**Background**

Builders of machine tools and woodworking machines need an industrial servo motor for feed axes and small spindles. It bolts to the machine by its front flange and is fed by an inverter in a cabinet. A feed axis may push hard while it hardly moves. The same motor on a spindle must run fast under light load. When the supply is off, a vertical axis must not sink.

**Goals**

- 12 N m continuously from standstill to 1,500 rpm (1.9 kW), and 30 N m for a few seconds.
- Up to 6,000 rpm at light load.
- Smooth torque at crawling feed.
- Hold 12 N m at standstill without power.
- Report shaft position as sine, cosine and one reference mark per turn, 1 V peak to peak.
- 20,000 h between bearing changes.
- Position sensor replaceable without disturbing bearings or winding.

**Constraints**

- 2,500 motors a year; works cost at most 750 euros.
- Flange as IEC FF165, but with 11 mm holes: spigot 130 j6, four holes on a 165 mm circle.
- Shaft end 24 k6 x 50, with an 8 mm keyway and an M8 centre thread.
- A belt pulls 650 N at the middle of the shaft end; axial load is 120 N either way.
- At most 470 mm behind the flange face, 165 mm across, and 115 mm from axis to highest point.
- At most 25 kg, for two people to lift into place.
- Inverter: 350 V, 7 A continuous, 16 A peak. The cabinet also offers 24 V DC and 230 V AC.
- Three supply cables with M16 glands, all from one side; signals through a 12-pole M23 connector.
- Air up to 40 °C with dust and splashes; IP54 for all windings and electronics.

**Design reasoning**

**Full torque at standstill**

The hard duty is 12 N m with the shaft hardly turning, because the losses are then all there and a fan on the shaft would stand still. Peak torque lasts seconds and sizes the iron and the shaft. Continuous torque sizes the cooling.

I first choose the kind of motor. A magnet rotor would run cooler. But wound for about 250 V at 1,500 rpm, it would generate about 1,000 V at 6,000 rpm if the inverter tripped, and magnets weigh on a 750 euro motor. I take a cage rotor without magnets, whose field can simply be weakened at speed. Its price is heat in the rotor.

A rotor of 73.4 mm diameter and 130 mm length needs a shear stress of 12 / (2π x 0.0367² x 0.13) = 10.9 kPa for 12 N m, which is reasonable for a blown machine. Four poles let the stator do with an 8 mm yoke behind its slots. Two poles would need about twice that, and 16 mm more diameter. The stator is 120 mm outside with 36 slots. The rotor has 28 bars, skewed by one stator slot (10°) for smooth torque at crawling speed. The air gap is 0.3 mm.

I estimate 610 W of loss at rated torque. The finned housing has an outline of about 1.2 m over 204 mm, so about 0.24 m². In still air, at 10 W/m²K and 60 K, that sheds about 145 W. The same section would have to be about 850 mm long, against 470 mm allowed for the whole motor. So a separate 230 V fan sits at the rear and blows along the fins under a sheet cowl. It needs to raise the heat transfer to 610 / (0.24 x 60) = 42 W/m²K. The air never enters the winding space.

**What lies along the shaft**

From the flange face backward come the front bearing, the core from 57 to 187 mm, the rear bearing at 247 mm, the brake from 266 to 316 mm, the encoder wheel, the rear cover and the fan. The cowl ends at 421 mm. Putting the brake between the bearings would save nothing in length and would bury it. Outside the rear shield, brake and encoder stay out of the winding's space, and the encoder comes last, where it can be reached.

The belt's pull acts 25 mm ahead of the flange face. With bearing centres at 20.9 and 254.5 mm, the front bearing carries 650 x 279.5 / 233.6 = 778 N. A 6205 is rated at about 14 kN, so (14,000 / 778)³ million turns at 1,500 rpm gives about 65,000 h of fatigue life. The shaft is C45. Bending at the grinding relief under the rear edge of the front bearing, 24.5 mm across, is about 20 MPa. Between the bearings the shaft bows about 0.013 mm, which the air gap tolerates.

The rear bearing is held both ways, by a shoulder and a screwed retainer, so that brake gap and sensor stay put as the shaft warms. The front one slides. With aluminium at 100 °C and the shaft at 130 °C, the two differ by about 0.13 mm over the span, and a 100 N wave washer takes that up. The bearings have C3 clearance, polyurea grease and FKM seals. The shaft seal is FKM too: its lip sees 7.9 m/s at 6,000 rpm on a hot shaft.

The brake is a bought spring-applied unit of 16 N m, released by 24 V. Normally it only holds, because the inverter stops the axis first. In a power cut, or when the stop button takes its 24 V and the inverter's enable away together, it must catch a falling axis alone. Before release its torque at speed and its heat per stop must be worked out with 12 N m hanging on it, and a brake with two friction discs fitted if they fall short: the rear cover has no room for a wider one, but 470 - 421 = 49 mm of length are free.

**A housing that cools, clamps and carries**

An iron housing of the same section, about 3,500 mm², would add 3,500 x 204 x 4.5 g/cm³ = 3.2 kg and take the motor past 25 kg. It would also conduct worse. I use extruded 6063-T6: constant fins cost nothing extra per piece, and one extrusion die is cheap to carry at 2,500 a year. Each corner has a closed channel for an M5 tie rod, so the long profile needs no flange and no deep threads. The rods are drawn up to 2.5 kN. Heating by 80 K adds 11.5e-6 x 80 x 205,000 x 14.2 = 2.7 kN, together 5.2 kN against 8.2 kN proof load.

The stator is shrunk in by 0.2 mm. At 110 °C the aluminium has grown away by 0.12 mm, and the widest bore takes 0.035 mm, so about 0.04 mm remains. A grub screw in the stack's top notch keys it as well.

The front shield has a thick flange with bolt corners. Pressure die casting tends to leave pores there, so it is gravity cast in A356. Rear shield, rear cover, terminal box and lid have thin walls and are die cast in A380. All but the lid are then machined at their seats, holes and cable openings. Both cores are stamped from 0.5 mm M400-50A; 260 sheets in each justify progressive dies. The cage is die cast in A380 as well. Pure aluminium would about halve the rotor's loss, but I stay with the alloy that our other die castings use and size bars, rings and winding for it.

The cowl is 1.52 mm steel, cut by laser and folded as two halves, then welded. At this volume a deep-drawing tool would not pay. It hangs on four stamped brackets under the rear tie nuts, with its screws near the common centre of gravity of cowl and fan. Two felt pads keep its front from buzzing on the fins.

**Bringing three supplies in dry**

The box stands on the flat roof with three M16 entries on one side. The corner fin beside them is milled down for the glands. Phases go to M4 studs, and brake and fan have a terminal strip each. Phase leads drop through one roof opening and the brake's cable through another. The brake's cable runs over the end winding and through a window in the rear shield. The encoder's screened cable goes from the M23 socket, behind the box, through a second window. Slit foam plugs shut both windows. The fan's cable leaves the box through a grommet and runs over the roof under the cowl. Box foot and lid have foam gaskets squeezed from 1.2 to 0.8 mm against metal stops. The shields and cover have O-rings.

The encoder is a steel wheel of 100 teeth, module 0.5, read by a magnetic head at 0.25 mm. A glass disc would give finer steps, but it dislikes brake dust and heat. Head and amplifier board sit on a 4.76 mm steel carrier, which also screens them from the brake coil.

**Building it and getting back in**

The wound stator drops into the housing at 200 °C, and the signal socket is wired while the rear is open. The rotor is cast, shrunk on its shaft, turned true and balanced, then goes in with the rear shield already on it. Front shield, seal and tie rods follow, then brake, carrier, wheel, head and cover. Box, cowl and fan come last. The fan comes out from the rear by four screws. With fan, cowl and cover off, head and board can be changed. To change the brake, wheel and carrier come off first, and the head's gap must be set again.

**Against the brief**

The model does not yet include any of the changes that I call for before release: it still has the 6205 front bearing with its seat, the four cored pockets and the old shaft shoulder, the brake with one friction disc, the A380 cage, and a fan with no protection class laid down.

- 12 N m continuous, 1,500 rpm: sized for it; a heat run must confirm class F temperatures.
- 30 N m peak: estimated limit 35 N m at 350 V, a thin margin, to be tested.
- 6,000 rpm and smooth torque: to be tested.
- Holding: met at standstill, 16 N m against 12; catching a falling axis stays open until the brake's sums are done.
- Position signals: provided for; amplitude to be tested.
- 20,000 h: fatigue life meets it at 1,500 rpm; with the full belt pull at 6,000 rpm it would be only about 16,000 h. Before release the front bearing must therefore become a 6305: with at least 20 kN it reaches (20,000 / 778)³ / 0.36 = 47,000 h there, but needs a 62 mm seat in the front shield, where the four cored pockets must give way, and the shaft's shoulder 2 mm farther back. Inner rings may reach 130 °C, which uses up most of the bearings' clearance, so the clearance is to be tested. Grease life, which halves with about every 15 K, must be worked out for 130 °C. If either falls short, the cage must be cast in pure aluminium.
- Sensor replacement: met, as wheel, head and board sit behind the rear shield, which stays on.
- Flange, shaft end, M16 entries and M23 socket: met in size, with a 130 mm spigot, four 11 mm holes on 165 mm, a 24 x 50 mm end with 8 mm keyway and M8 thread, three entries on one side and 12 poles. The drawing must add the spigot's j6, which the model doesn't show.
- Belt and axial load: met by calculation for shaft and rear bearing. Even tripled for the relief's notch, bending is 60 MPa, against about 250 MPa that C45 bears in rotation. The rear bearing takes only about 128 N radially and at most 120 + 100 N axially; counted as 600 N, that gives (14,000 / 600)³ / 0.36 = 35,000 h at 6,000 rpm.
- Size: met, with 421 of 470 mm behind the face, 148 of 165 mm across and 100.6 of 115 mm above the axis.
- Mass: met by estimate, 22 of 25 kg.
- Inverter: estimated 7 A rated and 15.5 A peak, to be tested. Brake and fan use the 24 V and 230 V on offer.
- 40 °C air: to be tested. The encoder carrier may reach about 115 °C, so its electronics are rated for 125 °C.
- IP54: to be tested for the closed spaces. The fan's own motor stands in the outside air, and no protection class is laid down for it yet. Before release it must be bought in IP54, at a higher price.
- 750 euros at 2,500 a year: not costed. Parts, work and tools must be added up before release, with the 6305 and the IP54 fan. The magnet-free rotor, extruded housing and folded cowl serve it.

design.py (build123d, millimetres) builds the pieces and their assembly, and ends with product, the parts list, where each made piece names the folder of its shop programs. Its other words: bodies: what moves as one, the first standing still; joins: how the copies of a body hold; joints: a tree, each at 0 in the pose drawn; after: joints that move first; stops: copies that meet at the end of a range; cables: drawn only; order: each copy with the way it comes from, and how far; show: about six seconds of the product at work; stands: false if it is held, hung or bolted down; mounted: what a wall, door or bench holds; carries: the load of its use; yearly: how many are made in a year; spec: the ratings, loads, sizes and flows of such a product; drives: what moves each axis; tools: tool points with their payload. Part 1 of 3:

FILE: design.py
"""Forced-air asynchronous servo motor: 4 poles, 12 N m, flange FF165, holding brake, toothed-wheel encoder."""

import math

from build123d import *


# Round pieces are built about z, with +z toward the rear and +y up. A size that ends in _AT is a station: the distance behind the flange face.
STOCK, GRAVITY_STOCK = 0.5, 1.2  # left on pressure and gravity die castings where they are machined
LEAD_IN = 0.5  # chamfer of bores, spigots and seats
SPIGOT_PLAY, NOSE_PLAY = 0.02, 0.1  # come off the rear shield's spigots and the housing's nose, which the stator's shrink fit swells to size
TAP_DRILL = {2.5: 2.05, 3: 2.5, 4: 3.3, 5: 4.2, 6: 5, 8: 6.8, 16: 14.5}
PITCH = {2.5: 0.45, 3: 0.5, 4: 0.7, 5: 0.8, 6: 1, 8: 1.25, 16: 1.5}
CLEARANCE = {3: 3.4, 4: 4.5, 5: 5.5, 6: 6.6}
CLINCH = {4: (5.4, 7.9), 5: (6.4, 8.7)}  # hole and body of the clinch nuts
DIAGONALS = (45, 135, 225, 315)

FLANGE, FLANGE_T, FLANGE_CLIP = 142, 10, 10
BOLT_CIRCLE, BOLT_HOLE = 165, 11
SPIGOT_D, SPIGOT_H = 130, 3.5
RECESS_R, RECESS_AT, WEB_T = 60, 7, 4
HUB_R, HUB_AT = 25, 2.5  # a coupling's hub on the shaft's shoulder runs clear of it
HUB_RING_D, HUB_RING_AT = 47, 3.5  # turned round the seal
RIBS, RIB_T = 8, 3
LOBES, LOBE_D, LOBE_R = 4, 16, 31
LOBE_CORE, LOBE_CORE_R, LOBE_CORE_AT = (9, 5.4), 33.5, 5.5
NECK_R, NECK_WALL = 64, 4
BAND_R, BAND_AT = 68, 39
LUG_W, LUG_R = 11, 76
TIE_R, TIE_D, TIE_L, TIE_AT = 71, 5, 240, 32  # class 8.8, drawn up to 2.5 kN; the hot aluminium raises that to 5 of the 8.2 that they bear
TIE_WASHER_D, TIE_WASHER_T = 10, 1
NAMEPLATE_L, NAMEPLATE_W, NAMEPLATE_T, NAMEPLATE_AT = 60, 22, 0.3, 14.5
SEAL_D, SEAL_W, SEAL_AT = 35, 7, 4
SEAT_AT = SEAL_AT + SEAL_W  # floor of the front bearing's seat
SEAT_WALL = 4  # round both bearings
FLANGE_DRAFT = 0.6  # of the flange's back, for the two slides

# Bearings 6205-2RS C3
BEARING_BORE, BEARING_D, BEARING_W, INNER_RING_D, OUTER_RING_BORE = 25, 52, 15, 33.6, 34.2
WAVE_D, WAVE_BORE, WAVE_T, WAVE_H = 51.6, 43.5, 0.6, 2.4  # wave washer at its working height; 4.8 when free
FRONT_BEARING_AT = SEAT_AT + WAVE_H
HUB_END = FRONT_BEARING_AT + BEARING_W + LEAD_IN

# Housing
BODY_AT = 51
BODY_L = 204
TUBE_R, TUBE_BORE = 64, 118
ROOF_H, ROOF_W, ROOF_RIB_H, ROOF_RIB_T = 64.5, 79, 2.5, 2.5
FINS, FIN_PITCH, FIN_REACH, FIN_ROOT, FIN_TIP = 8, 8.6, 71, 3.2, 2  # on each side; the underside is like the sides
HORN_ANGLE, HORN_R, HORN_ROOT, HORN_TIP = 6.5, 87.5, 3.6, 2.6  # the two fins of each corner channel
BRIDGE_R, BRIDGE_T = 77, 3.5
NOSE_D, NOSE_L = 127, 7  # turned end under the front shield's band
LEDGE_AT = BODY_AT - NOSE_L - LEAD_IN
REGISTER_D, REGISTER_L = 120, 5  # spigots of the rear shield
CORD, GROOVE_W, GROOVE_DEPTH = 1.5, 2, 1.15  # O-rings and their grooves
NOSE_RING, REGISTER_RING = 124, 117
DOWEL_D, DOWEL_L, DOWEL_HOLE, DOWEL_DEPTH = 3, 8, 3.2, 4.5  # spring pins ISO 8752, which clock the shields and the cowl's brackets
DOWEL_R, DOWEL_ANGLE, KEEL_W = 67.5, 270, 9  # those of the shields stand in a keel under the housing
SPOT_D, SPOT_DEPTH = 9.5, 0.2  # bare seat of the earth screw's serrated washer

# Stator and rotor
LAMINATION_T, LAMINATIONS = 0.5, 260
CORE_AT, CORE_L = 57, LAMINATION_T * LAMINATIONS
STATOR_D, STATOR_BORE = 120, 74
STATOR_SHRINK = 0.2  # it goes in at 200 C; in the widest H7 bore 0.04 is left with housing and core at 110 C
STATOR_SLOTS, SLOT_MOUTH = 36, 2.2
STATOR_SLOT = ((39.5, 1.95), (49.1, 2.8))  # place and radius of a slot's inner and outer round
CLEATS, CLEAT_W, CLEAT_DEPTH = 4, 4.5, 1.5  # notches that line the stack up
GRUB_D, GRUB_L, GRUB_AT = 4, 6, CORE_AT + CORE_L / 2  # it stands in the top notch, and keys the stator to the housing
HEAD_L, HEAD_R, HEAD_BORE_R, HEAD_GAP = 26, 54, 39.5, 4  # end windings, pressed to size and taped; 3.3 clear of the rotor's rings
AIR_GAP = 0.3
ROTOR_D, ROTOR_STOCK = STATOR_BORE - 2 * AIR_GAP, 0.1  # the core is turned to size on its shaft
ROTOR_BARS, SKEW = 28, 360 / STATOR_SLOTS
ROTOR_SLOT = ((23, 1), (33.9, 2.2))
END_RING_L, END_RING_R, END_RING_BORE_R = 9, 36.2, 18
BALANCE_D, BALANCE_L, BALANCE_R = 6, 5, 27  # a hole in each ring; the balancing machine gives each rotor its own angle and depth

# Rear shield and bearing retainer
REAR_AT = BODY_AT + BODY_L
REAR_T, REAR_WALL, REAR_BORE = 6, 3, 44
REAR_FACE = REAR_T + REGISTER_L
REAR_SEAT = REAR_FACE - WEB_T
REAR_BEARING_AT = REAR_AT + REAR_SEAT - BEARING_W
NIP = 0.15  # the outer ring stands proud of the hub, so that the retainer clamps the narrowest bearing too
REAR_HUB = REAR_SEAT - BEARING_W + NIP
REAR_LUG_W, REAR_LUG_R = 21, 83  # each lug rests on all four walls of its corner channel
RETAINER_D, RETAINER_T, RETAINER_SCREW_R, RETAINER_ANGLES = 86, 3.04, 36, (90, 210, 330)
RETAINER_AT = REAR_BEARING_AT - RETAINER_T
RETAINER_TAP_END = REAR_HUB + 10
BOSS_D, REAR_RIB_T = 9, 3
PILOT_H, PILOT_PLAY = 1.5, 0.1  # a rim centres the brake
DUCT_L, DUCT_W, DUCT_R, POWER_DUCT, SIGNAL_DUCT = 19, 11, 51, 78, 114  # windows that the brake's and the encoder's cable pass with their plugs on
DUCT_CABLE_R, DUCT_SQUEEZE, DUCT_HOLE, DUCT_SLIT = 53.7, 0.3, 3.6, 1.2  # a slit foam plug shuts each

# Holding brake, size 08 with holding springs
BRAKE_AT = REAR_AT + REAR_FACE
BRAKE_D, BRAKE_L, BRAKE_PCD, BRAKE_HOLE, BRAKE_SLEEVE, BRAKE_ANGLES = 103, 49.8, 90, 5.3, 9, (30, 150, 270)
BRAKE_FLANGE, BRAKE_DISC, BRAKE_PLATE, BRAKE_GAP = 7, 7, 6, 0.2
BRAKE_BORE, BRAKE_HUB_D, BRAKE_HUB_L, BRAKE_LEAD_Z, BRAKE_LEAD_ANGLE = 20, 30, 20, 29, 60
BRAKE_HUB_AT = BRAKE_AT + BRAKE_FLANGE
KEY_W, KEY_L, KEY_DEPTH, KEY_HUB_DEPTH = 6, 14, 3.5, 2.8  # DIN 6885 A 6 x 6 x 14
KEY_AT = BRAKE_HUB_AT + BRAKE_HUB_L / 2

# Encoder, on a steel plate behind the brake
CARRIER_AT, CARRIER_T, CARRIER_BORE = BRAKE_AT + BRAKE_L, 4.76, 31
CARRIER_FACE = CARRIER_AT + CARRIER_T
WHEEL_MODULE, WHEEL_TEETH, WHEEL_AT, WHEEL_W, WHEEL_SEAT = 0.5, 100, 323, 10, 6
WHEEL_D = WHEEL_MODULE * (WHEEL_TEETH + 2)
MARK_W, MARK_FLOOR_R, MARK_LUG, MARK_FILLET = 4, 23, 1.4, 1.8  # the reference track keeps one tooth, in line with the keyway
WHEEL_PIN_D, WHEEL_PIN_HOLE, WHEEL_PIN_R = 2, 2.1, 7.3
SENSOR_GAP, SENSOR_ANGLE, SENSOR_W, SENSOR_L, SENSOR_H, SENSOR_FOOT = 0.25, 330, 12, 19, 13, 4
SENSOR_SCREW_R, SENSOR_SCREW_PITCH = 40, 20
BOARD_L, BOARD_W, BOARD_T, BOARD_R, BOARD_ANGLE = 50, 22, 1.6, 39.5, 210
BOARD_HOLE, BOARD_HOLE_PITCH, SPACER_L = 3.2, 43, 3
HEADER_X, HEADER_PITCH, HEADER_W, HEADER_H = 14, 2, 6, 9
DRIVE_POLES, SENSOR_POLES = 8, 10  # in two rows
P_CLIP_R, P_CLIP_ANGLE, P_CLIP_BORE, P_CLIP_W, P_CLIP_T, P_CLIP_REACH = 43, 135, 4, 10, 1.2, 9.5
LINK_L, LINK_H, LINK_PITCH, LINK_EAR, LINK_FOOT = 24, 8, 3.5, 8, 2.4  # plugs in the leads of brake and fan
BRAKE_LINK_R, BRAKE_LINK_ANGLE = 33.5, 66

# Shaft. Its end is IEC 60072 24 k6 x 50, with a keyway to DIN 6885 and a centre hole DIN 332 D M8
END_D, END_L, END_CHAMFER = 24, 50, 1.5
KEYWAY_W, KEYWAY_L, KEYWAY_DEPTH, KEYWAY_AT = 8, 40, 4, -26
END_CENTRE = (8, 19, 25, 12)  # thread, its length, depth of the core hole, mouth of the cone
K_FIT = 0.01  # over the nominal size on the shaft end and the journals
COLLAR_D, CORE_SEAT_D, CORE_PRESS, WAIST_D = 33, 30, 0.08, 29.8
CLIP_T, CLIP_SLOT, BEARING_GROOVE_D, BRAKE_GROOVE_D = 1.2, 1.3, 23.9, 19  # DIN 471
TAIL_AT, TAIL_PLAY, TAIL_CENTRE = WHEEL_AT + WHEEL_SEAT, 0.02, (6, 16, 21, 9.6)  # DIN 332 D M6
RELIEF_W, RELIEF_DEPTH = 2, 0.25  # run-out of the grinding wheel at each shoulder
SHAFT_TURN = -55

# Rear cover
COVER_AT = REAR_AT + REAR_T
COVER_L, COVER_WALL, COVER_BAND_L, COVER_LUG_T = 91, 3, 7, 5
COVER_END = COVER_AT + COVER_L
COVER_SCREW_R, COVER_ANGLES = 69, (26, 116, 206, 296)
COVER_REGISTER_L = REGISTER_L + PILOT_H + LEAD_IN
FAN_LINK_XY, COVER_BOSS_H, LINK_TAP_L, LINK_HOLE_L = (5, 34), 4.5, 4.6, 5.6

# Cowl
COWL, COWL_CLIP, COWL_AT, COWL_L = 148, 21, 107, 314
SHEET_T, SHEET_R = 1.52, 1.5
WINDOW_L, WINDOW_EDGE = 101, 5  # the cut-out round the box reaches so far down the upper facets
NOTCH_L, NOTCH_W = 142, 32
COWL_SCREW_AT, COWL_SCREW_L, COWL_HOLE = 318, 6, 6.6
FACET_R = (COWL - COWL_CLIP) / math.sqrt(2)
BRACKET_T, BRACKET_R, BRACKET_W, BRACKET_L, BRACKET_TOE = 1.9, 2, 16, 65, 6
BRACKET_TIP, BRACKET_TIP_ANGLE, BRACKET_PIN = 8, 20, 8.5  # the tip leads the cowl on; a pin keeps the foot from turning
FELT_L, FELT_W, FELT_T, FELT_AT = 40, 20, 2, 125  # the cowl clears the fins by 1.25, and a pad on each side keeps it from buzzing
AXIS_H = COWL / 2

# Fan
FAN, FAN_T, FAN_PITCH, FAN_HOLE, FAN_FLANGE, FAN_BORE, FAN_HUB, FAN_STRUT, FAN_BLADES = 120, 38, 105, 4.3, 5, 115, 64, 5, 5
FAN_AT = 376
PLATE_AT, PLATE_TAB_W, PLATE_TAB_L = FAN_AT - SHEET_T, 102, 16
GUARD_WIRE, GUARD_RINGS, GUARD_PITCH = 2, 7, 7.5
FAN_EARTH_XY = (42, 54.5)  # tapped M4 in the frame's rear flange, on a bare seat
ROOF_CLIP_X, ROOF_CLIP_AT, ROOF_CLIP_TAP_L, ROOF_CLIP_DRILL_L = -29, 248, 7, 8.5  # the fan's cable runs over the roof, under the cowl

# Terminal box, built standing: x across, with the entries at +x, and y toward the rear
BOX_L, BOX_W, BOX_H, BOX_CORNER, BOX_AT = 98, 64, 25, 6, 154.5
BOX_WALL, ENTRY_WALL, BOX_FLOOR, PILLAR_D = 4.5, 6, 2.5, 10
LID_H, LID_SCREW_PITCH, LID_SINK_D, LID_SINK_DEPTH = 9.5, (52, 86), 7.6, 2.8
LID_WALL, LID_TOP, LID_LIP, LID_TAB_L, LID_TAB_T, LID_TAB_H = 4.5, 2.5, 1.2, 16, 2, 2.5
GASKET_T, GASKET_FITTED = 1.2, 0.8  # closed-cell foam, squeezed by a third: the lid stops on its lip, the box on four washers
ENTRIES, ENTRY_PITCH, ENTRY_H, ENTRY_THREAD, ENTRY_SEAT_D, ENTRY_X = 3, 24, 13.2, 16, 22.5, 31  # M16 x 1.5 to EN 60423, for glands up to 20 across flats
PLUG_D, PLUG_H, PLUG_THREAD_L, PLUG_RING_D, PLUG_RING_T = 22, 3.5, 6, 22, 1
FOOT_SCREW_PITCH = (40, 66)
RELIEF_L, RELIEF_H = 76, 66  # before the entries the corner fin is cut down to this height, for the glands
OPENINGS = (((4, 38), 16, 10, 0), ((-11, 33), 20, 6, 90))  # place, length, width and turn of the phase leads' and the brake cable's
OPENING_LIP = 1  # the gasket keeps the leads off their edges
PAD_H, PAD_D, STRIP_PAD_H = 7.5, 7, 6  # bosses under the terminals
TERMINAL_X, TERMINAL_Y, TERMINAL_L, TERMINAL_W, TERMINAL_H, TERMINAL_FOOT, STUD_PITCH, STUD_L = -2, 12, 40, 14, 9, 2.5, 15, 10
STRIP_YS = (-7, -25)  # the brake's 24 V and the fan's 230 V have a strip each, facing their entries
STRIP_POLES, STRIP_PITCH, STRIP_W, STRIP_H, STRIP_WEB, STRIP_AXIS, STRIP_SCREW_Y = 2, 8, 16.5, 13, 2.5, 3.4, 4.2
EARTH_XY, FAN_EARTH_IN_BOX = (19, -12), (8, -38.5)  # the supply's earth screw goes through the floor into the housing
GROMMET_X, GROMMET_H, GROMMET_HOLE, GROMMET_D, GROMMET_T, GROMMET_SINK = -11.5, 9, 6, 9, 1.5, 11  # for the fan's cable, in the rear wall
GROMMET_SQUEEZE = 0.25
LEAD_D, PHASE_D, BRAKE_CABLE_D, FAN_CABLE_D, SIGNAL_D = 1.6, 2.4, 3.7, 4, 4
SERRATED_D, SERRATED_H = 8, 1  # DIN 6798 A M4, as tightened
RING_T, RING_BARREL, RING_REACH, WASHER_D, WASHER_T, LOCK_T = 0.75, 3.3, 7, 9, 0.8, 0.9  # crimp ring terminal M4, its washer and spring washer
BOX_Z = AXIS_H + ROOF_H + GASKET_FITTED
LID_Z = BOX_Z + BOX_H + GASKET_FITTED

# Signal socket: M23 x 1, 12 poles, on the standard flange 25 x 25 with holes at 19.8
SOCKET_AT, SOCKET_D, SOCKET_H, SOCKET_THREAD_L = 235, 23, 23, 10
SOCKET_FLANGE, SOCKET_FLANGE_T, SOCKET_PITCH, SOCKET_HOLE, SOCKET_TAIL = 25, 2.5, 19.8, 20, 4
SOCKET_SEAL_T, SOCKET_SEAL_FITTED, SOCKET_TAP_L, SOCKET_DRILL_L = 0.5, 0.4, 4, 4.8  # the screws' holes are blind

UP = (Align.CENTER, Align.CENTER, Align.MIN)
DOWN = (Align.CENTER, Align.CENTER, Align.MAX)


def polar(r, angle):
    return r * math.cos(math.radians(angle)), r * math.sin(math.radians(angle))


def lean(length, degrees):
    """What a drafted wall gains over its length."""
    return length * math.tan(math.radians(degrees))


def corners(across, along):
    return [(x * across / 2, y * along / 2) for x, y in ((1, 1), (-1, 1), (-1, -1), (1, -1))]


def outline(points, plane=Plane.XY):
    """A closed outline; a third number rounds that corner."""
    with BuildSketch(plane) as shape:
        with BuildLine():
            Polyline(*[p[:2] for p in points], close=True)
        make_face()
        for p in points:
            if len(p) > 2:
                fillet(shape.vertices().sort_by_distance((*p[:2], 0))[0], p[2])
    return shape.sketch


def half_section(*points):
    """Points (r, z) of a round piece, to be revolved about z."""
    return outline(points, Plane.XZ)


def lugs(angles, inner, outer, width, corner, z):
    """Radial ears, rounded at their outer end."""
    with BuildSketch(Plane.XY.offset(z)) as ears:
        for angle in angles:
            with Locations(Rot(0, 0, angle) * Pos((inner + outer) / 2, 0)):
                add(outline([((inner - outer) / 2, -width / 2), ((outer - inner) / 2, -width / 2, corner), ((outer - inner) / 2, width / 2, corner), ((inner - outer) / 2, width / 2)]))
    return ears.sketch


def pear_slot(rounds, less=0):
    """A slot on +x between an inner and an outer round."""
    (x0, r0), (x1, r1) = [(x, r - less) for x, r in rounds]
    s = (r1 - r0) / (x1 - x0)
    c = math.sqrt(1 - s * s)
    with BuildSketch() as slot:
        with BuildLine():
            inner = ThreePointArc((x0 - r0 * s, r0 * c), (x0 - r0, 0), (x0 - r0 * s, -r0 * c))
            outer = ThreePointArc((x1 - r1 * s, -r1 * c), (x1 + r1, 0), (x1 - r1 * s, r1 * c))
            Line(inner @ 1, outer @ 0)
            Line(outer @ 1, inner @ 0)
        make_face()
    return slot.sketch


# ---------------------------------------------------------------- shields, housing and cover

DOWEL_XY = polar(DOWEL_R, DOWEL_ANGLE)


def flange_back():
    """All that lies ahead of the flange's back, which falls away to both sides."""
    reach = FLANGE
    ridge = FLANGE_T + lean(FLANGE / 4, FLANGE_DRAFT)
    eaves = ridge - lean(reach, FLANGE_DRAFT)
    with BuildPart() as ahead:
        extrude(outline([(-reach, -reach), (reach, -reach), (reach, eaves), (0, ridge), (-reach, eaves)], Plane.XZ), amount=reach, both=True)
    return ahead.part


def front_shield_casting():
    seat, seal, register, bell = BEARING_D / 2 - GRAVITY_STOCK, SEAL_D / 2 - GRAVITY_STOCK, NOSE_D / 2 - GRAVITY_STOCK, NECK_R - NECK_WALL
    floor, hub_end, end = SEAT_AT + GRAVITY_STOCK, HUB_END, BODY_AT + GRAVITY_STOCK
    hub, back, ledge, top = BEARING_D / 2 + SEAT_WALL, RECESS_AT + WEB_T, LEDGE_AT + GRAVITY_STOCK, -SPIGOT_H - GRAVITY_STOCK
    with BuildPart() as plate:
        with BuildSketch(Plane.XY.offset(FLANGE_T + 1)) as square:
            Rectangle(FLANGE + 2 * lean(FLANGE_T / 2, 1), FLANGE + 2 * lean(FLANGE_T / 2, 1))
            chamfer(square.vertices(), FLANGE_CLIP)
        extrude(amount=-FLANGE_T - 1 - GRAVITY_STOCK, taper=1)
        add(flange_back(), mode=Mode.INTERSECT)
        Cylinder(NECK_R - 2, 3 * FLANGE_T, mode=Mode.SUBTRACT)
    with BuildPart() as casting:
        revolve(half_section(
            (seal, HUB_AT), (HUB_R - 1, HUB_AT), (HUB_R - 1, RECESS_AT),
            (RECESS_R - lean(RECESS_AT - top, 4), RECESS_AT), (RECESS_R, top), (SPIGOT_D / 2 + GRAVITY_STOCK, top), (SPIGOT_D / 2 + GRAVITY_STOCK + lean(SPIGOT_H, 3), -GRAVITY_STOCK),
            (NECK_R + 3, -GRAVITY_STOCK), (NECK_R + 3, RECESS_AT), (NECK_R, RECESS_AT), (NECK_R, BAND_AT, 2), (BAND_R, BAND_AT), (BAND_R - lean(end - BAND_AT, 1.5), end),
            (register, end), (register - lean(NOSE_L, 3), ledge, 0.8), (bell, ledge), (bell - lean(ledge - back, 1.7), back, 2),
            (hub + lean(hub_end - back, 2.5), back, 2), (hub, hub_end), (seat, hub_end), (seat - lean(hub_end - floor, 2.3), floor, 0.8), (seal - lean(floor - HUB_AT, 3), floor)), Axis.Z)
        add(plate.part)
        fillet([e for e in casting.edges() if abs(math.hypot((e @ 0.5).X, (e @ 0.5).Y) - NECK_R) < 0.01 and abs((e @ 0.5).Z - FLANGE_T) < 1], 2)  # the neck's root
        with BuildSketch(Plane.XY.offset(RECESS_AT)) as star:  # hub, lobes and ribs in the recess
            Circle(HUB_R + 0.4)
            with PolarLocations(LOBE_R, LOBES):
                Circle(LOBE_D / 2 + 0.4)
            with PolarLocations(0, RIBS):
                Rectangle(RECESS_R + 2, RIB_T + 0.8, align=(Align.MIN, Align.CENTER))
            fillet([v for v in star.vertices() if math.hypot(v.X, v.Y) < RECESS_R], 2)
        extrude(amount=HUB_AT - RECESS_AT, taper=4)
        revolve(half_section((0, HUB_AT), (seal, HUB_AT), (seal - lean(floor - HUB_AT, 3), floor), (0, floor)), Axis.Z, mode=Mode.SUBTRACT)
        fillet([e for face in casting.faces().filter_by(Plane.XY) if abs(face.center().Z - RECESS_AT) < 0.01 for e in face.edges()], 1.7)
        with BuildSketch(Plane.XY.offset(back + 2)):  # the lobes are cored from inside
            with PolarLocations(LOBE_CORE_R, LOBES):
                SlotOverall(*LOBE_CORE, rotation=90)
        extrude(amount=LOBE_CORE_AT - back - 2, taper=3.5, mode=Mode.SUBTRACT)
        extrude(lugs(DIAGONALS, NOSE_D / 2 + 1, LUG_R, LUG_W, 2.5, BAND_AT), amount=end - BAND_AT, taper=1.5)
        extrude(lugs([DOWEL_ANGLE], NOSE_D / 2 + 1, FIN_REACH, KEEL_W, 2.5, BAND_AT), amount=end - BAND_AT, taper=1.5)
    return casting.part


def make_front_shield():
    c, seat, seal, register, spigot = LEAD_IN, BEARING_D / 2, SEAL_D / 2, NOSE_D / 2, SPIGOT_D / 2
    hub_end, ledge = HUB_END, LEDGE_AT
    with BuildPart() as shield:
        add(front_shield_casting())
        revolve(half_section((0, -10), (FLANGE, -10), (FLANGE, 0), (spigot, 0, 0.4), (spigot, c - SPIGOT_H), (spigot - c, -SPIGOT_H), (0, -SPIGOT_H)), Axis.Z, mode=Mode.SUBTRACT)  # mounting face
        revolve(half_section((0, 0), (HUB_RING_D / 2, 0), (HUB_RING_D / 2, HUB_RING_AT, 0.4), (seal + c, HUB_RING_AT), (seal, HUB_RING_AT + c), (seal, SEAT_AT),
                             (seat, SEAT_AT, 0.4), (seat, hub_end - c), (seat + c, hub_end), (0, hub_end)), Axis.Z, mode=Mode.SUBTRACT)  # seats of seal and bearing, H7
        revolve(half_section((0, ledge), (register, ledge, 0.4), (register, BODY_AT - 2 * c), (register + c, BODY_AT), (FLANGE, BODY_AT), (FLANGE, BODY_AT + 5), (0, BODY_AT + 5)), Axis.Z, mode=Mode.SUBTRACT)  # register
        with Locations(*[polar(BOLT_CIRCLE / 2, a) for a in DIAGONALS]):
            Cylinder(BOLT_HOLE / 2, 3 * FLANGE_T, mode=Mode.SUBTRACT)
        with Locations(*[(*polar(TIE_R, a), BAND_AT) for a in DIAGONALS]):
            Cylinder(CLEARANCE[TIE_D] / 2, BODY_AT - BAND_AT, align=UP, mode=Mode.SUBTRACT)
        with Locations((*DOWEL_XY, BAND_AT)):
            Cylinder(DOWEL_HOLE / 2, BODY_AT - BAND_AT, align=UP, mode=Mode.SUBTRACT)
    return shield.part


def fin(angle, reach, root, tip):
    foot = TUBE_R - 1
    return outline([(foot, -root / 2), (reach, -tip / 2), (reach, tip / 2), (foot, root / 2)]).rotate(Axis.Z, angle)


def housing_section():
    with BuildSketch() as section:
        Circle(TUBE_R)
        Rectangle(ROOF_W, ROOF_H, align=(Align.CENTER, Align.MIN))
        with Locations(*[(s * (ROOF_W - ROOF_RIB_T) / 2, ROOF_H) for s in (1, -1)]):
            Rectangle(ROOF_RIB_T, ROOF_RIB_H, align=(Align.CENTER, Align.MIN))
        for side in (0, 180, 270):
            for k in range(FINS):
                spread = (k - (FINS - 1) / 2) * FIN_PITCH
                if abs(side + spread - DOWEL_ANGLE) > FIN_PITCH:
                    add(fin(side + spread, FIN_REACH / math.cos(math.radians(spread)), FIN_ROOT, FIN_TIP))
        add(fin(DOWEL_ANGLE, FIN_REACH, KEEL_W, KEEL_W))
        for corner in DIAGONALS:
            for s in (1, -1):
                add(fin(corner + s * HORN_ANGLE, HORN_R, HORN_ROOT, HORN_TIP))
        with PolarLocations(BRIDGE_R + BRIDGE_T / 2, len(DIAGONALS), DIAGONALS[0]):
            Rectangle(BRIDGE_T, 2 * lean(BRIDGE_R, HORN_ANGLE))
        vees = [section.vertices().sort_by_distance((s * ROOF_W / 2, ROOF_H - 12, 0))[0] for s in (1, -1)]
        fillet(section.vertices() - vees, 0.8)
        fillet([section.vertices().sort_by_distance(tuple(v))[0] for v in vees], 2)
        Circle(TUBE_BORE / 2, mode=Mode.SUBTRACT)
    return section.sketch


def openings(lip=0):
    """The ways of the leads through the box's floor, its gasket and the roof."""
    with BuildSketch() as slots:
        for place, length, width, turn in OPENINGS:
            with Locations(place):
                SlotOverall(length - 2 * lip, width - 2 * lip, rotation=turn)
    return slots.sketch


FOOT_SCREWS = corners(*FOOT_SCREW_PITCH)
SOCKET_SCREWS = corners(SOCKET_PITCH, SOCKET_PITCH)
NOSE_GROOVE = -NOSE_L / 2
CORE_SHOULDER = CORE_AT + CORE_L - BODY_AT
HORN_X = polar(HORN_R, DIAGONALS[0] + HORN_ANGLE)[0]


def make_housing():
    c, nose, bore, register = LEAD_IN, (NOSE_D - NOSE_PLAY) / 2, STATOR_D / 2, REGISTER_D / 2
    roof = Plane((0, ROOF_H, -BODY_AT), x_dir=(-1, 0, 0), z_dir=(0, 1, 0))  # its y is the station
    with BuildPart() as housing:
        extrude(housing_section().moved(Pos(0, 0, -NOSE_L)), amount=NOSE_L + BODY_L, dir=(0, 0, 1))
        revolve(half_section((nose - c, -NOSE_L), (FLANGE, -NOSE_L), (FLANGE, 0), (nose, 0, 0.4), (nose, c - NOSE_L)), Axis.Z, mode=Mode.SUBTRACT)
        revolve(ring_groove(NOSE_D, NOSE_GROOVE), Axis.Z, mode=Mode.SUBTRACT)
        revolve(half_section((0, -NOSE_L), (bore + c, -NOSE_L), (bore, 2 * c - NOSE_L), (bore, CORE_SHOULDER), (0, CORE_SHOULDER)), Axis.Z, mode=Mode.SUBTRACT)  # stator seat H7
        revolve(half_section((0, BODY_L), (register + c, BODY_L), (register, BODY_L - 2 * c), (register, BODY_L - REGISTER_L - c), (0, BODY_L - REGISTER_L - c)), Axis.Z, mode=Mode.SUBTRACT)
        with BuildSketch(roof):  # ways for the leads and the socket, and the tapped holes
            with Locations((0, BOX_AT)):
                add(openings())
                with Locations(*FOOT_SCREWS, EARTH_XY):
                    Circle(4 / 2)
            with Locations((0, GRUB_AT)):
                Circle(GRUB_D / 2)
            with Locations((0, SOCKET_AT)):
                Circle(SOCKET_HOLE / 2)
        extrude(amount=-ROOF_H / 4, mode=Mode.SUBTRACT)
        with Locations(roof.location * Pos(0, SOCKET_AT)), Locations(*SOCKET_SCREWS):
            Cylinder(2.5 / 2, SOCKET_TAP_L, align=DOWN, mode=Mode.SUBTRACT)
            Cylinder(TAP_DRILL[2.5] / 2, SOCKET_DRILL_L, align=DOWN, mode=Mode.SUBTRACT)
        with Locations(roof.location * Pos(ROOF_CLIP_X, ROOF_CLIP_AT)):
            Cylinder(4 / 2, ROOF_CLIP_TAP_L, align=DOWN, mode=Mode.SUBTRACT)
            Cylinder(TAP_DRILL[4] / 2, ROOF_CLIP_DRILL_L, align=DOWN, mode=Mode.SUBTRACT)
        with Locations(roof.location * Pos(0, BOX_AT) * Pos(*EARTH_XY)):
            Cylinder(SPOT_D / 2, SPOT_DEPTH, align=DOWN, mode=Mode.SUBTRACT)
        with Locations(roof.location * Pos(HORN_X, BOX_AT, RELIEF_H - ROOF_H)):  # the corner fin makes way for the cable glands
            Box(4 * HORN_ROOT, RELIEF_L, 2 * HORN_ROOT, align=UP, mode=Mode.SUBTRACT)
        with Locations((*DOWEL_XY, 0), (*DOWEL_XY, BODY_L)):
            Cylinder(DOWEL_D / 2, 2 * DOWEL_DEPTH, mode=Mode.SUBTRACT)
    return housing.part


def ring_groove(d, z):
    """Section of an O-ring's groove round a spigot of d."""
    r, w = d / 2, GROOVE_W / 2
    return half_section((r - GROOVE_DEPTH, z - w), (r + 1, z - w), (r + 1, z + w), (r - GROOVE_DEPTH, z + w))


RETAINER_SCREWS = [polar(RETAINER_SCREW_R, a) for a in RETAINER_ANGLES]
BRAKE_SCREWS = [polar(BRAKE_PCD / 2, a) for a in BRAKE_ANGLES]
BRACKET_PINS = [polar(TIE_R + BRACKET_PIN, a) for a in DIAGONALS]
PILOT_R, PILOT_END = (BRAKE_D + PILOT_PLAY) / 2, REAR_FACE + PILOT_H


def rear_shield_casting():
    seat, bore, spigot = BEARING_D / 2 - STOCK, REAR_BORE / 2 - STOCK, REGISTER_D / 2 + STOCK
    hub, rim = BEARING_D / 2 + SEAT_WALL, REGISTER_D / 2 - REAR_WALL
    nose, mouth, floor, parting, face = REAR_HUB - STOCK, -REGISTER_L - STOCK, REAR_SEAT - STOCK, REAR_T + STOCK, REAR_FACE + STOCK
    with BuildPart() as casting:
        revolve(half_section(
            (bore, face), (bore - lean(face - floor, 4), floor), (seat - lean(floor - nose, 2.5), floor, 0.8), (seat, nose), (hub, nose), (hub + lean(REAR_SEAT - nose, 2.5), REAR_SEAT),
            (rim - lean(REAR_SEAT, 3), REAR_SEAT), (rim + lean(-mouth, 3), mouth), (spigot, mouth), (spigot + lean(REGISTER_L, 3), -STOCK, 0.8),
            (TUBE_R - lean(parting + STOCK, 2), -STOCK), (TUBE_R, parting), (spigot + lean(REGISTER_L + PILOT_H, 3), parting, 0.8), (spigot, face + PILOT_H),
            (PILOT_R - STOCK, face + PILOT_H), (PILOT_R - STOCK - lean(PILOT_H, 15), face)), Axis.Z)
        extrude(lugs(DIAGONALS, spigot + 1.5, REAR_LUG_R, REAR_LUG_W, 4, parting), amount=-parting - STOCK, taper=2)
        extrude(lugs(COVER_ANGLES, spigot + 1.5, COVER_SCREW_R + BOSS_D / 2, BOSS_D, 4, parting), amount=-parting - STOCK, taper=2)
        extrude(lugs([DOWEL_ANGLE], spigot + 1.5, FIN_REACH, KEEL_W, 2.5, parting), amount=-parting - STOCK, taper=2)
        with BuildSketch(Plane.XY.offset(REAR_SEAT)):  # bosses for the retainer
            with Locations(*RETAINER_SCREWS):
                Circle(BOSS_D / 2 + 0.5)
        extrude(amount=nose - REAR_SEAT, taper=2.5)
        with BuildSketch(Plane.XY.offset(REAR_SEAT)):  # bosses for the brake, on ribs from hub to rim
            with Locations(*BRAKE_SCREWS):
                Circle(BOSS_D / 2 + 1)
            with PolarLocations((hub + rim) / 2, len(BRAKE_ANGLES), BRAKE_ANGLES[0]):
                Rectangle(rim - hub + 2, REAR_RIB_T + 0.8)
        extrude(amount=-REAR_SEAT, taper=3.5)
        with BuildSketch(Plane.XY.offset(REAR_SEAT)):  # webs from the hub to the retainer's bosses
            with PolarLocations((hub + RETAINER_SCREW_R) / 2 - 1, len(RETAINER_ANGLES), RETAINER_ANGLES[0]):
                Rectangle(RETAINER_SCREW_R - hub + 2, BOSS_D - 1.5)
        extrude(amount=nose - REAR_SEAT, taper=2.5)
        fillet([e for web in casting.faces().filter_by(Plane.XY) if abs(web.center().Z - REAR_SEAT) < 0.01 for e in web.edges()], 1)
        for d, start, end, places in ((3.8, 0, REAR_SEAT, BRAKE_SCREWS), (3, nose, nose + 6, RETAINER_SCREWS), (5.8, face, RETAINER_TAP_END, RETAINER_SCREWS)):  # the bosses are cored
            with BuildSketch(Plane.XY.offset(start)):
                with Locations(*places):
                    Circle(d / 2)
            extrude(amount=end - start, taper=3.8, mode=Mode.SUBTRACT)
    return casting.part


REAR_GROOVES = (-REGISTER_L / 2, REAR_T + REGISTER_L / 2)


def make_rear_shield():
    c, seat, bore, spigot = LEAD_IN, BEARING_D / 2, REAR_BORE / 2, (REGISTER_D - SPIGOT_PLAY) / 2
    with BuildPart() as shield:
        add(rear_shield_casting())
        revolve(half_section((0, REAR_HUB - 2), (FLANGE, REAR_HUB - 2), (FLANGE, 0), (spigot, 0, 0.4), (spigot, c - REGISTER_L), (spigot - c, -REGISTER_L), (RETAINER_D / 2, -REGISTER_L), (RETAINER_D / 2, REAR_HUB),
                             (seat + c, REAR_HUB), (seat, REAR_HUB + c), (seat, REAR_SEAT, 0.4), (bore, REAR_SEAT), (bore, REAR_FACE), (0, REAR_FACE)), Axis.Z, mode=Mode.SUBTRACT)  # front side, with the seat H7
        revolve(half_section((0, REAR_FACE), (PILOT_R, REAR_FACE, 0.4), (PILOT_R, PILOT_END - c), (PILOT_R + c, PILOT_END), (spigot - c, PILOT_END), (spigot, PILOT_END - c),
                             (spigot, REAR_T, 0.4), (FLANGE, REAR_T), (FLANGE, PILOT_END + 2), (0, PILOT_END + 2)), Axis.Z, mode=Mode.SUBTRACT)  # rear side
        for z in REAR_GROOVES:
            revolve(ring_groove(REGISTER_D, z), Axis.Z, mode=Mode.SUBTRACT)
        with BuildSketch(Plane.XY.offset(-1)):
            for d, r, angles in ((CLEARANCE[TIE_D], TIE_R, DIAGONALS), (4, COVER_SCREW_R, COVER_ANGLES), (5, BRAKE_PCD / 2, BRAKE_ANGLES),
                                 (DOWEL_D, TIE_R + BRACKET_PIN, DIAGONALS), (DOWEL_HOLE, DOWEL_R, [DOWEL_ANGLE])):
                with Locations(*[polar(r, a) for a in angles]):
                    Circle(d / 2)
            for angle in (POWER_DUCT, SIGNAL_DUCT):
                with Locations(polar(DUCT_R, angle)):
                    SlotOverall(DUCT_L, DUCT_W, rotation=angle - 90)
        extrude(amount=PILOT_END + 1, mode=Mode.SUBTRACT)
        with Locations(*[(*xy, REAR_HUB) for xy in RETAINER_SCREWS]):
            Cylinder(4 / 2, REAR_FACE - REAR_HUB, align=UP, mode=Mode.SUBTRACT)
    return shield.part


def duct_seal_sheet():
    """Its slit opens toward the axis, and is pushed over the cable."""
    with BuildSketch() as sheet:
        SlotOverall(DUCT_L + 2 * DUCT_SQUEEZE, DUCT_W + 2 * DUCT_SQUEEZE)
        with Locations((0, DUCT_CABLE_R - DUCT_R)):
            Circle(DUCT_HOLE / 2, mode=Mode.SUBTRACT)
            Rectangle(DUCT_SLIT, DUCT_W, align=(Align.CENTER, Align.MAX), mode=Mode.SUBTRACT)
    return sheet.sketch


def make_duct_seal():  # it keeps the cable off the window's edge, and the brake's dust out of the winding
    with BuildPart() as seal:
        extrude(duct_seal_sheet(), amount=WEB_T)
    return seal.part


def rear_cover_casting():
    inner, roof = REGISTER_D / 2 - STOCK, COVER_L - COVER_WALL
    wall = inner + COVER_WALL
    with BuildPart() as casting:
        revolve(half_section(
            (inner, -STOCK), (TUBE_R, -STOCK), (TUBE_R - lean(COVER_BAND_L, 2), COVER_BAND_L), (wall - lean(COVER_BAND_L, 1.2), COVER_BAND_L + 2, 2), (wall - lean(COVER_L, 1.2), COVER_L, 4.5),
            (0, COVER_L), (0, roof), (inner - lean(roof, 1.2), roof, 1.5)), Axis.Z)
        extrude(lugs(COVER_ANGLES, wall - 1, COVER_SCREW_R + BOSS_D / 2, BOSS_D, 4, -STOCK), amount=COVER_LUG_T + STOCK, taper=2.5)
        with BuildSketch(Plane.XY.offset(roof)):  # boss for the fan's plug
            with Locations(FAN_LINK_XY):
                Circle(PAD_D / 2)
        extrude(amount=-COVER_BOSS_H, taper=4)
        fillet([e for e in casting.edges().filter_by(GeomType.CIRCLE) if abs(e.arc_center.Z - roof) < 0.01 and e.radius < PAD_D], 1)
    return casting.part


def make_rear_cover():
    c, register = LEAD_IN, REGISTER_D / 2
    with BuildPart() as cover:
        add(rear_cover_casting())
        revolve(half_section((0, -2), (FLANGE, -2), (FLANGE, 0), (register + c, 0), (register, 2 * c), (register, COVER_REGISTER_L), (0, COVER_REGISTER_L)), Axis.Z, mode=Mode.SUBTRACT)
        with Locations(*[polar(COVER_SCREW_R, a) for a in COVER_ANGLES]):
            Cylinder(CLEARANCE[4] / 2, COVER_LUG_T, align=UP, mode=Mode.SUBTRACT)
        with Locations((*FAN_LINK_XY, COVER_L)):
            Hole(3 / 2, LINK_TAP_L)
            Hole(TAP_DRILL[3] / 2, LINK_HOLE_L)
    return cover.part


# ---------------------------------------------------------------- stator, rotor and encoder


def stator_sheet():
    with BuildSketch() as sheet:
        Circle((STATOR_D + STATOR_SHRINK) / 2)
        Circle(STATOR_BORE / 2, mode=Mode.SUBTRACT)
        with PolarLocations(0, STATOR_SLOTS):
            add(pear_slot(STATOR_SLOT), mode=Mode.SUBTRACT)
        with PolarLocations(STATOR_BORE / 2, STATOR_SLOTS):
            Rectangle(2 * (STATOR_SLOT[0][0] - STATOR_BORE / 2), SLOT_MOUTH, mode=Mode.SUBTRACT)
        with PolarLocations(STATOR_D / 2, CLEATS):
            RectangleRounded(2 * CLEAT_DEPTH, CLEAT_W, 0.5, mode=Mode.SUBTRACT)
    return sheet.sketch


def make_stator_lamination():
    with BuildPart() as lamination:
        extrude(stator_sheet(), amount=LAMINATION_T)
    return lamination.part


def make_winding():  # the coil sides in their liners, and the two laced end windings
    with BuildPart() as winding:
        with BuildSketch(Plane.XY.offset(-2 * HEAD_GAP)):
            with PolarLocations(0, STATOR_SLOTS):
                add(pear_slot(STATOR_SLOT, 0.02))
        extrude(amount=CORE_L + 4 * HEAD_GAP)
        for face, way in ((0, -1), (CORE_L, 1)):
            near, far = face + way * HEAD_GAP, face + way * (HEAD_GAP + HEAD_L)
            revolve(half_section((HEAD_BORE_R - 1, near), (HEAD_R, near, 3), (HEAD_R, far, 7), (HEAD_BORE_R + 1, far, 6)), Axis.Z)
            revolve(half_section((0, face), (HEAD_BORE_R, face), (HEAD_BORE_R, far), (0, far)), Axis.Z, mode=Mode.SUBTRACT)
    return winding.part


def rotor_sheet():
    with BuildSketch() as sheet:
        Circle(ROTOR_D / 2)
        Circle(CORE_SEAT_D / 2, mode=Mode.SUBTRACT)
        with PolarLocations(0, ROTOR_BARS):
            add(pear_slot(ROTOR_SLOT), mode=Mode.SUBTRACT)
    return sheet.sketch


def make_rotor_lamination():
    with BuildPart() as lamination:
        extrude(rotor_sheet(), amount=LAMINATION_T)
    return lamination.part


def rotor_bar():
    """One bar, twisted by the skew over the core's length."""
    with BuildPart() as bar:
        loft([pear_slot(ROTOR_SLOT).moved(Location((0, 0, CORE_L * k / 4), (0, 0, SKEW * k / 4))) for k in range(5)])
    return bar.part


def end_ring():
    """From the core's face at z = 0 outward."""
    slope = lean(END_RING_L, 3)
    with BuildPart() as ring:
        revolve(half_section((END_RING_BORE_R, 0), (END_RING_R, 0), (END_RING_R - slope, END_RING_L, 1), (END_RING_BORE_R + slope, END_RING_L, 1)), Axis.Z)
    return ring.part


def cage_casting():
    with BuildPart() as cage:
        with Locations(Rot(180, 0, 0), Pos(0, 0, CORE_L)):
            add(end_ring())
        with PolarLocations(0, ROTOR_BARS):
            add(rotor_bar())
    return cage.part


def make_cage():  # bars, rings and winding are sized for the die-casting alloy at 25 % IACS
    with BuildPart() as cage:
        add(cage_casting())
        with Locations((BALANCE_R, 0, -END_RING_L), (BALANCE_R, 0, CORE_L + END_RING_L)):
            Cylinder(BALANCE_D / 2, 2 * BALANCE_L, mode=Mode.SUBTRACT)
    return cage.part


COLLAR_AT = FRONT_BEARING_AT + BEARING_W
BEARING_CLIP_AT = REAR_BEARING_AT + BEARING_W
BRAKE_CLIP_AT = BRAKE_HUB_AT + BRAKE_HUB_L
END_R, JOURNAL_R, SEAT_R, TAIL_R = (END_D + K_FIT) / 2, (BEARING_BORE + K_FIT) / 2, (CORE_SEAT_D + CORE_PRESS) / 2, (BRAKE_BORE - TAIL_PLAY) / 2
RELIEFS = [(BEARING_BORE / 2 - RELIEF_DEPTH, COLLAR_AT - RELIEF_W, RELIEF_W), (BEARING_BORE / 2 - RELIEF_DEPTH, REAR_BEARING_AT, RELIEF_W), (TAIL_R - RELIEF_DEPTH, BRAKE_HUB_AT, RELIEF_W)]
CLIP_GROOVES = [(BEARING_GROOVE_D / 2, BEARING_CLIP_AT, CLIP_SLOT), (BRAKE_GROOVE_D / 2, BRAKE_CLIP_AT, CLIP_SLOT)]
KEYWAYS = [(END_D / 2 - KEYWAY_DEPTH, KEYWAY_AT, KEYWAY_L, KEYWAY_W), (BRAKE_BORE / 2 - KEY_DEPTH, KEY_AT, KEY_L, KEY_W)]


def centre_hole(d, thread_l, hole_l, cone_d):
    """Points (r, depth) of a tapped centre hole, from its mouth inward."""
    core = TAP_DRILL[d] / 2
    return [(cone_d / 2, 0), (d / 2, lean((cone_d - d) / 2, 60)), (d / 2, thread_l), (core, thread_l), (core, hole_l), (0, hole_l + lean(core, 20))]

def make_shaft():
    c = LEAD_IN
    with BuildPart() as shaft:
        revolve(half_section(
            *[(r, depth - END_L) for r, depth in reversed(centre_hole(*END_CENTRE))],
            (END_R - END_CHAMFER, -END_L), (END_R, END_CHAMFER - END_L), (END_R, 0), (JOURNAL_R - 0.2, 0), (JOURNAL_R, c),
            (JOURNAL_R, COLLAR_AT), (COLLAR_D / 2, COLLAR_AT), (COLLAR_D / 2, CORE_AT), (SEAT_R, CORE_AT), (SEAT_R, CORE_AT + CORE_L + 1), (WAIST_D / 2, CORE_AT + CORE_L + 3),
            (WAIST_D / 2, REAR_BEARING_AT), (JOURNAL_R, REAR_BEARING_AT), (JOURNAL_R, BRAKE_HUB_AT - c), (JOURNAL_R - c, BRAKE_HUB_AT), (TAIL_R, BRAKE_HUB_AT),
            (TAIL_R, TAIL_AT - c), (TAIL_R - c, TAIL_AT), *[(r, TAIL_AT - depth) for r, depth in centre_hole(*TAIL_CENTRE)]), Axis.Z)
        for r, z, width in RELIEFS + CLIP_GROOVES:
            revolve(half_section((r, z), (COLLAR_D, z), (COLLAR_D, z + width), (r, z + width)), Axis.Z, mode=Mode.SUBTRACT)
        for floor, at, length, width in KEYWAYS:
            with BuildSketch(Plane((0, floor, at), x_dir=(0, 0, 1), z_dir=(0, 1, 0))):
                SlotOverall(length, width)
            extrude(amount=END_D / 2, mode=Mode.SUBTRACT)
        with Locations((0, WHEEL_PIN_R, TAIL_AT)):
            Cylinder(WHEEL_PIN_D / 2, DOWEL_DEPTH, align=DOWN, mode=Mode.SUBTRACT)
    return shaft.part


def tooth_gap():
    """One involute gap of the encoder wheel, on +x."""
    pitch_r, pressure = WHEEL_MODULE * WHEEL_TEETH / 2, math.radians(20)
    base = pitch_r * math.cos(pressure)
    flank = []
    for r in (pitch_r - 1.25 * WHEEL_MODULE, pitch_r + 1.2 * WHEEL_MODULE):
        roll = math.acos(base / r)
        flank.append(polar(r, math.degrees(math.pi / 2 / WHEEL_TEETH + math.tan(roll) - roll - math.tan(pressure) + pressure)))
    return outline([(x, -y) for x, y in flank] + flank[::-1])  # straight flanks


def reference_track():
    """As milled: a round with one lug on +y, of which the hob makes a tooth."""
    with BuildSketch() as track:
        Circle(MARK_FLOOR_R)
        Rectangle(MARK_LUG, WHEEL_D / 2 + MARK_FILLET, align=(Align.CENTER, Align.MIN))
        fillet([v for v in track.vertices() if abs(v.X) < MARK_LUG and v.Y < MARK_FLOOR_R], MARK_FILLET)
    return track.sketch


def make_encoder_wheel():  # it centres on the shaft's tail, a pin clocks it, and a screw clamps its web to the end face
    c, seat, hole = LEAD_IN, BRAKE_BORE / 2, CLEARANCE[TAIL_CENTRE[0]] / 2
    with BuildPart() as wheel:
        revolve(half_section((seat + c, 0), (WHEEL_D / 2, 0), (WHEEL_D / 2, WHEEL_W), (hole, WHEEL_W), (hole, WHEEL_SEAT), (seat, WHEEL_SEAT, 0.4), (seat, c)), Axis.Z)
        with BuildSketch(Plane.XY.offset(WHEEL_W)):
            Circle(WHEEL_D)
            add(reference_track(), mode=Mode.SUBTRACT)
        extrude(amount=-MARK_W, mode=Mode.SUBTRACT)
        with Locations((0, WHEEL_PIN_R, WHEEL_W)):
            Hole(WHEEL_PIN_HOLE / 2)
        with BuildSketch():
            with PolarLocations(0, WHEEL_TEETH, 180 / WHEEL_TEETH):
                add(tooth_gap())
        extrude(amount=WHEEL_W, mode=Mode.SUBTRACT)
    return wheel.part


def pair(r, angle, pitch):
    """Two places, pitch apart, square to the radius."""
    return [polar(math.hypot(r, pitch / 2), angle + s * math.degrees(math.atan2(pitch / 2, r))) for s in (1, -1)]


SENSOR_SCREWS = pair(SENSOR_SCREW_R, SENSOR_ANGLE, SENSOR_SCREW_PITCH)
BOARD_SCREWS = pair(BOARD_R, BOARD_ANGLE, BOARD_HOLE_PITCH)
BRAKE_LINK_XY, P_CLIP_XY = polar(BRAKE_LINK_R, BRAKE_LINK_ANGLE), polar(P_CLIP_R, P_CLIP_ANGLE)
CARRIER_THREADS = {3: [*SENSOR_SCREWS, *BOARD_SCREWS, BRAKE_LINK_XY], 4: [P_CLIP_XY]}


def screwed_ring(outside, bore, d, places):
    """A flat ring with clearance holes for screws of d."""
    with BuildSketch() as ring:
        Circle(outside / 2)
        Circle(bore / 2, mode=Mode.SUBTRACT)
        with Locations(*places):
            Circle(CLEARANCE[d] / 2, mode=Mode.SUBTRACT)
    return ring.sketch


def retainer_blank():
    return screwed_ring(RETAINER_D, REAR_BORE, 4, RETAINER_SCREWS)


def make_retainer():  # it clamps the rear bearing's outer ring
    with BuildPart() as retainer:
        extrude(retainer_blank(), amount=RETAINER_T)
    return retainer.part


def carrier_blank():
    return screwed_ring(BRAKE_D, CARRIER_BORE, 5, BRAKE_SCREWS)


def make_encoder_carrier():  # it carries head, board and plug, and screens them from the brake's coil
    with BuildPart() as carrier:
        extrude(carrier_blank(), amount=CARRIER_T)
        for d, places in CARRIER_THREADS.items():
            with Locations(*places):
                Hole(d / 2)
    return carrier.part


def make_amplifier_board():
    with BuildPart() as board:
        with BuildSketch():
            RectangleRounded(BOARD_L, BOARD_W, 2)
            with GridLocations(BOARD_HOLE_PITCH, 1, 2, 1):
                Circle(BOARD_HOLE / 2, mode=Mode.SUBTRACT)
        extrude(amount=BOARD_T)
    return board.part


# ---------------------------------------------------------------- cowl


def cowl_half(side):  # a second seam lies underneath, so that the brake can fold the halves
    """From the cowl's front edge; side 1 lies at +x."""
    out, flat = COWL / 2, COWL / 2 - COWL_CLIP
    inside, inside_flat = out - SHEET_T, flat - lean(SHEET_T, 22.5)
    outer = [(flat, out), (out, flat), (out, -flat), (flat, -out)]
    inner = [(inside_flat, -inside), (inside, -inside_flat), (inside, inside_flat), (inside_flat, inside)]
    wall = [(0, out), *[(*p, SHEET_R + SHEET_T) for p in outer], (0, -out), (0, -inside), *[(*p, SHEET_R) for p in inner], (0, inside)]
    edge = Vector(flat, out) + Vector(1, -1).normalized() * WINDOW_EDGE
    window = [(0, out - 5), (edge.X - 5, out - 5), (edge.X - 3, edge.Y - 3), (edge.X + 5, edge.Y + 5), (0, out + 5)]
    with BuildPart() as half:
        extrude(outline([(side * p[0], *p[1:]) for p in wall]), amount=COWL_L, dir=(0, 0, 1))
        extrude(outline([(side * x, y) for x, y in window]), amount=WINDOW_L, dir=(0, 0, 1), mode=Mode.SUBTRACT)
        with Locations((0, out, 0)):
            Box(NOTCH_W, 4 * SHEET_T, NOTCH_L, align=UP, mode=Mode.SUBTRACT)
        with Locations(*[Plane((side * r, s * r, COWL_SCREW_AT - COWL_AT), z_dir=(side, s, 0)) for r in [FACET_R / math.sqrt(2)] for s in (1, -1)]):
            Cylinder(COWL_HOLE / 2, 4 * SHEET_T, mode=Mode.SUBTRACT)
    return half.part


def make_cowl_left():
    return cowl_half(1)


def make_cowl_right():
    return cowl_half(-1)


def cowl_pad_sheet():
    with BuildSketch() as sheet:
        RectangleRounded(FELT_L, FELT_W, 3)
    return sheet.sketch


def make_cowl_pad():
    with BuildPart() as pad:
        extrude(cowl_pad_sheet(), amount=FELT_T)
    return pad.part


BRACKET_REACH = FACET_R - SHEET_T - TIE_R
BRACKET_NUT = COWL_SCREW_AT - COVER_AT


def make_cowl_bracket():  # its foot lies on z = 0 round the tie rod, its leg under the cowl's facet
    t, x = BRACKET_T, BRACKET_REACH
    inward, onward = polar(1, 180 + BRACKET_TIP_ANGLE), polar(1, 90 + BRACKET_TIP_ANGLE)
    tip = (x + BRACKET_TIP * onward[0], BRACKET_L + BRACKET_TIP * onward[1])
    with BuildPart() as bracket:
        extrude(outline([(-BRACKET_TOE, 0), (x, 0, BRACKET_R + t), (x, BRACKET_L, BRACKET_R + t), tip, (tip[0] + t * inward[0], tip[1] + t * inward[1]),
                         (x - t, BRACKET_L - lean(t, BRACKET_TIP_ANGLE / 2), BRACKET_R), (x - t, t, BRACKET_R), (-BRACKET_TOE, t)], Plane.XZ), amount=BRACKET_W / 2, both=True)
        fillet([e for e in bracket.edges().filter_by(GeomType.LINE) if abs(e.length - t) < 0.01], 2)
        Cylinder(CLEARANCE[TIE_D] / 2, 4 * t, mode=Mode.SUBTRACT)
        with Locations((BRACKET_PIN, 0)):
            Cylinder(DOWEL_HOLE / 2, 4 * t, mode=Mode.SUBTRACT)
        with Locations(Location((x, 0, BRACKET_NUT), (0, 90, 0))):
            Cylinder(CLINCH[5][0] / 2, 4 * t, mode=Mode.SUBTRACT)
    return bracket.part


FAN_SCREWS = corners(FAN_PITCH, FAN_PITCH)
PLATE_R = COWL / 2 - SHEET_T
PLATE_FLAT = PLATE_R - SHEET_T - SHEET_R


def make_fan_plate():  # its four tabs point forward and are spot welded into the cowl; the fan comes off it from the rear
    t, w = SHEET_T, PLATE_TAB_W / 2
    tab = outline([(PLATE_FLAT, 0), (PLATE_R - t, 0, SHEET_R - 0.001), (PLATE_R - t, t - PLATE_TAB_L), (PLATE_R, t - PLATE_TAB_L), (PLATE_R, t, SHEET_R + t - 0.001), (PLATE_FLAT, t)], Plane.XZ)
    with BuildPart() as plate:
        with BuildSketch() as face:
            Rectangle(2 * PLATE_FLAT, 2 * PLATE_FLAT)
            chamfer(face.vertices(), PLATE_FLAT - w)
            Circle(FAN_BORE / 2, mode=Mode.SUBTRACT)
            with Locations(*FAN_SCREWS):
                Circle(CLINCH[4][0] / 2, mode=Mode.SUBTRACT)
        extrude(amount=t)
        for angle in range(0, 360, 90):
            extrude(tab.rotate(Axis.Z, angle), amount=w, both=True)
    return plate.part


# ---------------------------------------------------------------- terminal box

LID_SCREWS = corners(*LID_SCREW_PITCH)
TERMINAL_SCREWS = [(TERMINAL_X + s * STUD_PITCH / 2, TERMINAL_Y) for s in (1, -1)]
STRIP_SCREWS = [(0, y) for y in STRIP_YS]
GROMMET_Y = BOX_L / 2 - BOX_WALL - lean(BOX_H + STOCK - GROMMET_H, 2)  # the inside of the rear wall
ENTRY_YS = [(k - (ENTRIES - 1) / 2) * ENTRY_PITCH for k in range(ENTRIES)]
PILLAR_CORE_D, PILLAR_CORE_L = 6, 19  # the pillars are hollow from below


def box_room(z, wall, entry_wall):
    """The inside of box, lid and gasket, between the four pillars."""
    with BuildSketch(Plane.XY.offset(z)) as room:
        with Locations(((wall - entry_wall) / 2, 0)):
            Rectangle(BOX_W - wall - entry_wall, BOX_L - 2 * wall)
        with Locations(*[(x + math.copysign(PILLAR_D / 2, x), y + math.copysign(PILLAR_D / 2, y)) for x, y in LID_SCREWS]):
            RectangleRounded(2 * PILLAR_D, 2 * PILLAR_D, PILLAR_D / 2 - 2, mode=Mode.SUBTRACT)
        fillet([v for v in room.vertices() if abs(v.Y) > BOX_L / 2 - wall - 0.01 or abs(v.X - (wall - entry_wall) / 2) > (BOX_W - wall - entry_wall) / 2 - 0.01], 1.8)
    return room.sketch


def box_casting():
    rim = BOX_H + STOCK
    with BuildPart() as casting:
        with BuildSketch(Plane.XY.offset(rim)):
            RectangleRounded(BOX_W, BOX_L, BOX_CORNER)
        extrude(amount=-rim - STOCK, taper=1)
        extrude(box_room(rim, BOX_WALL, ENTRY_WALL), amount=BOX_FLOOR - rim, taper=2, mode=Mode.SUBTRACT)
        fillet(casting.faces().filter_by(Plane.XY).sort_by(Axis.Z)[1].edges(), 0.8)
        with BuildSketch(Plane.XY.offset(BOX_FLOOR)):
            with Locations(*TERMINAL_SCREWS):
                Circle(PAD_D / 2)
        extrude(amount=PAD_H - BOX_FLOOR, taper=5)
        with BuildSketch(Plane.XY.offset(BOX_FLOOR)):
            with Locations(*STRIP_SCREWS):
                SlotOverall(STRIP_POLES * STRIP_PITCH - 2, PAD_D - 1, rotation=90)
        extrude(amount=STRIP_PAD_H - BOX_FLOOR, taper=5)
        with BuildSketch(Plane.XY.offset(BOX_FLOOR)):  # earth bosses, tied to the walls
            with Locations(Pos(*EARTH_XY), Pos(*FAN_EARTH_IN_BOX) * Rot(0, 0, -90)), Locations((2.5, 0)):
                RectangleRounded(BOSS_D + 5, BOSS_D, 4)
        extrude(amount=PAD_H + STOCK - BOX_FLOOR, taper=4)
        with BuildSketch(Plane.XY.offset(-STOCK)):
            with Locations(*LID_SCREWS):
                Circle(PILLAR_CORE_D / 2)
        extrude(amount=PILLAR_CORE_L + STOCK, taper=2.2, mode=Mode.SUBTRACT)
    return casting.part
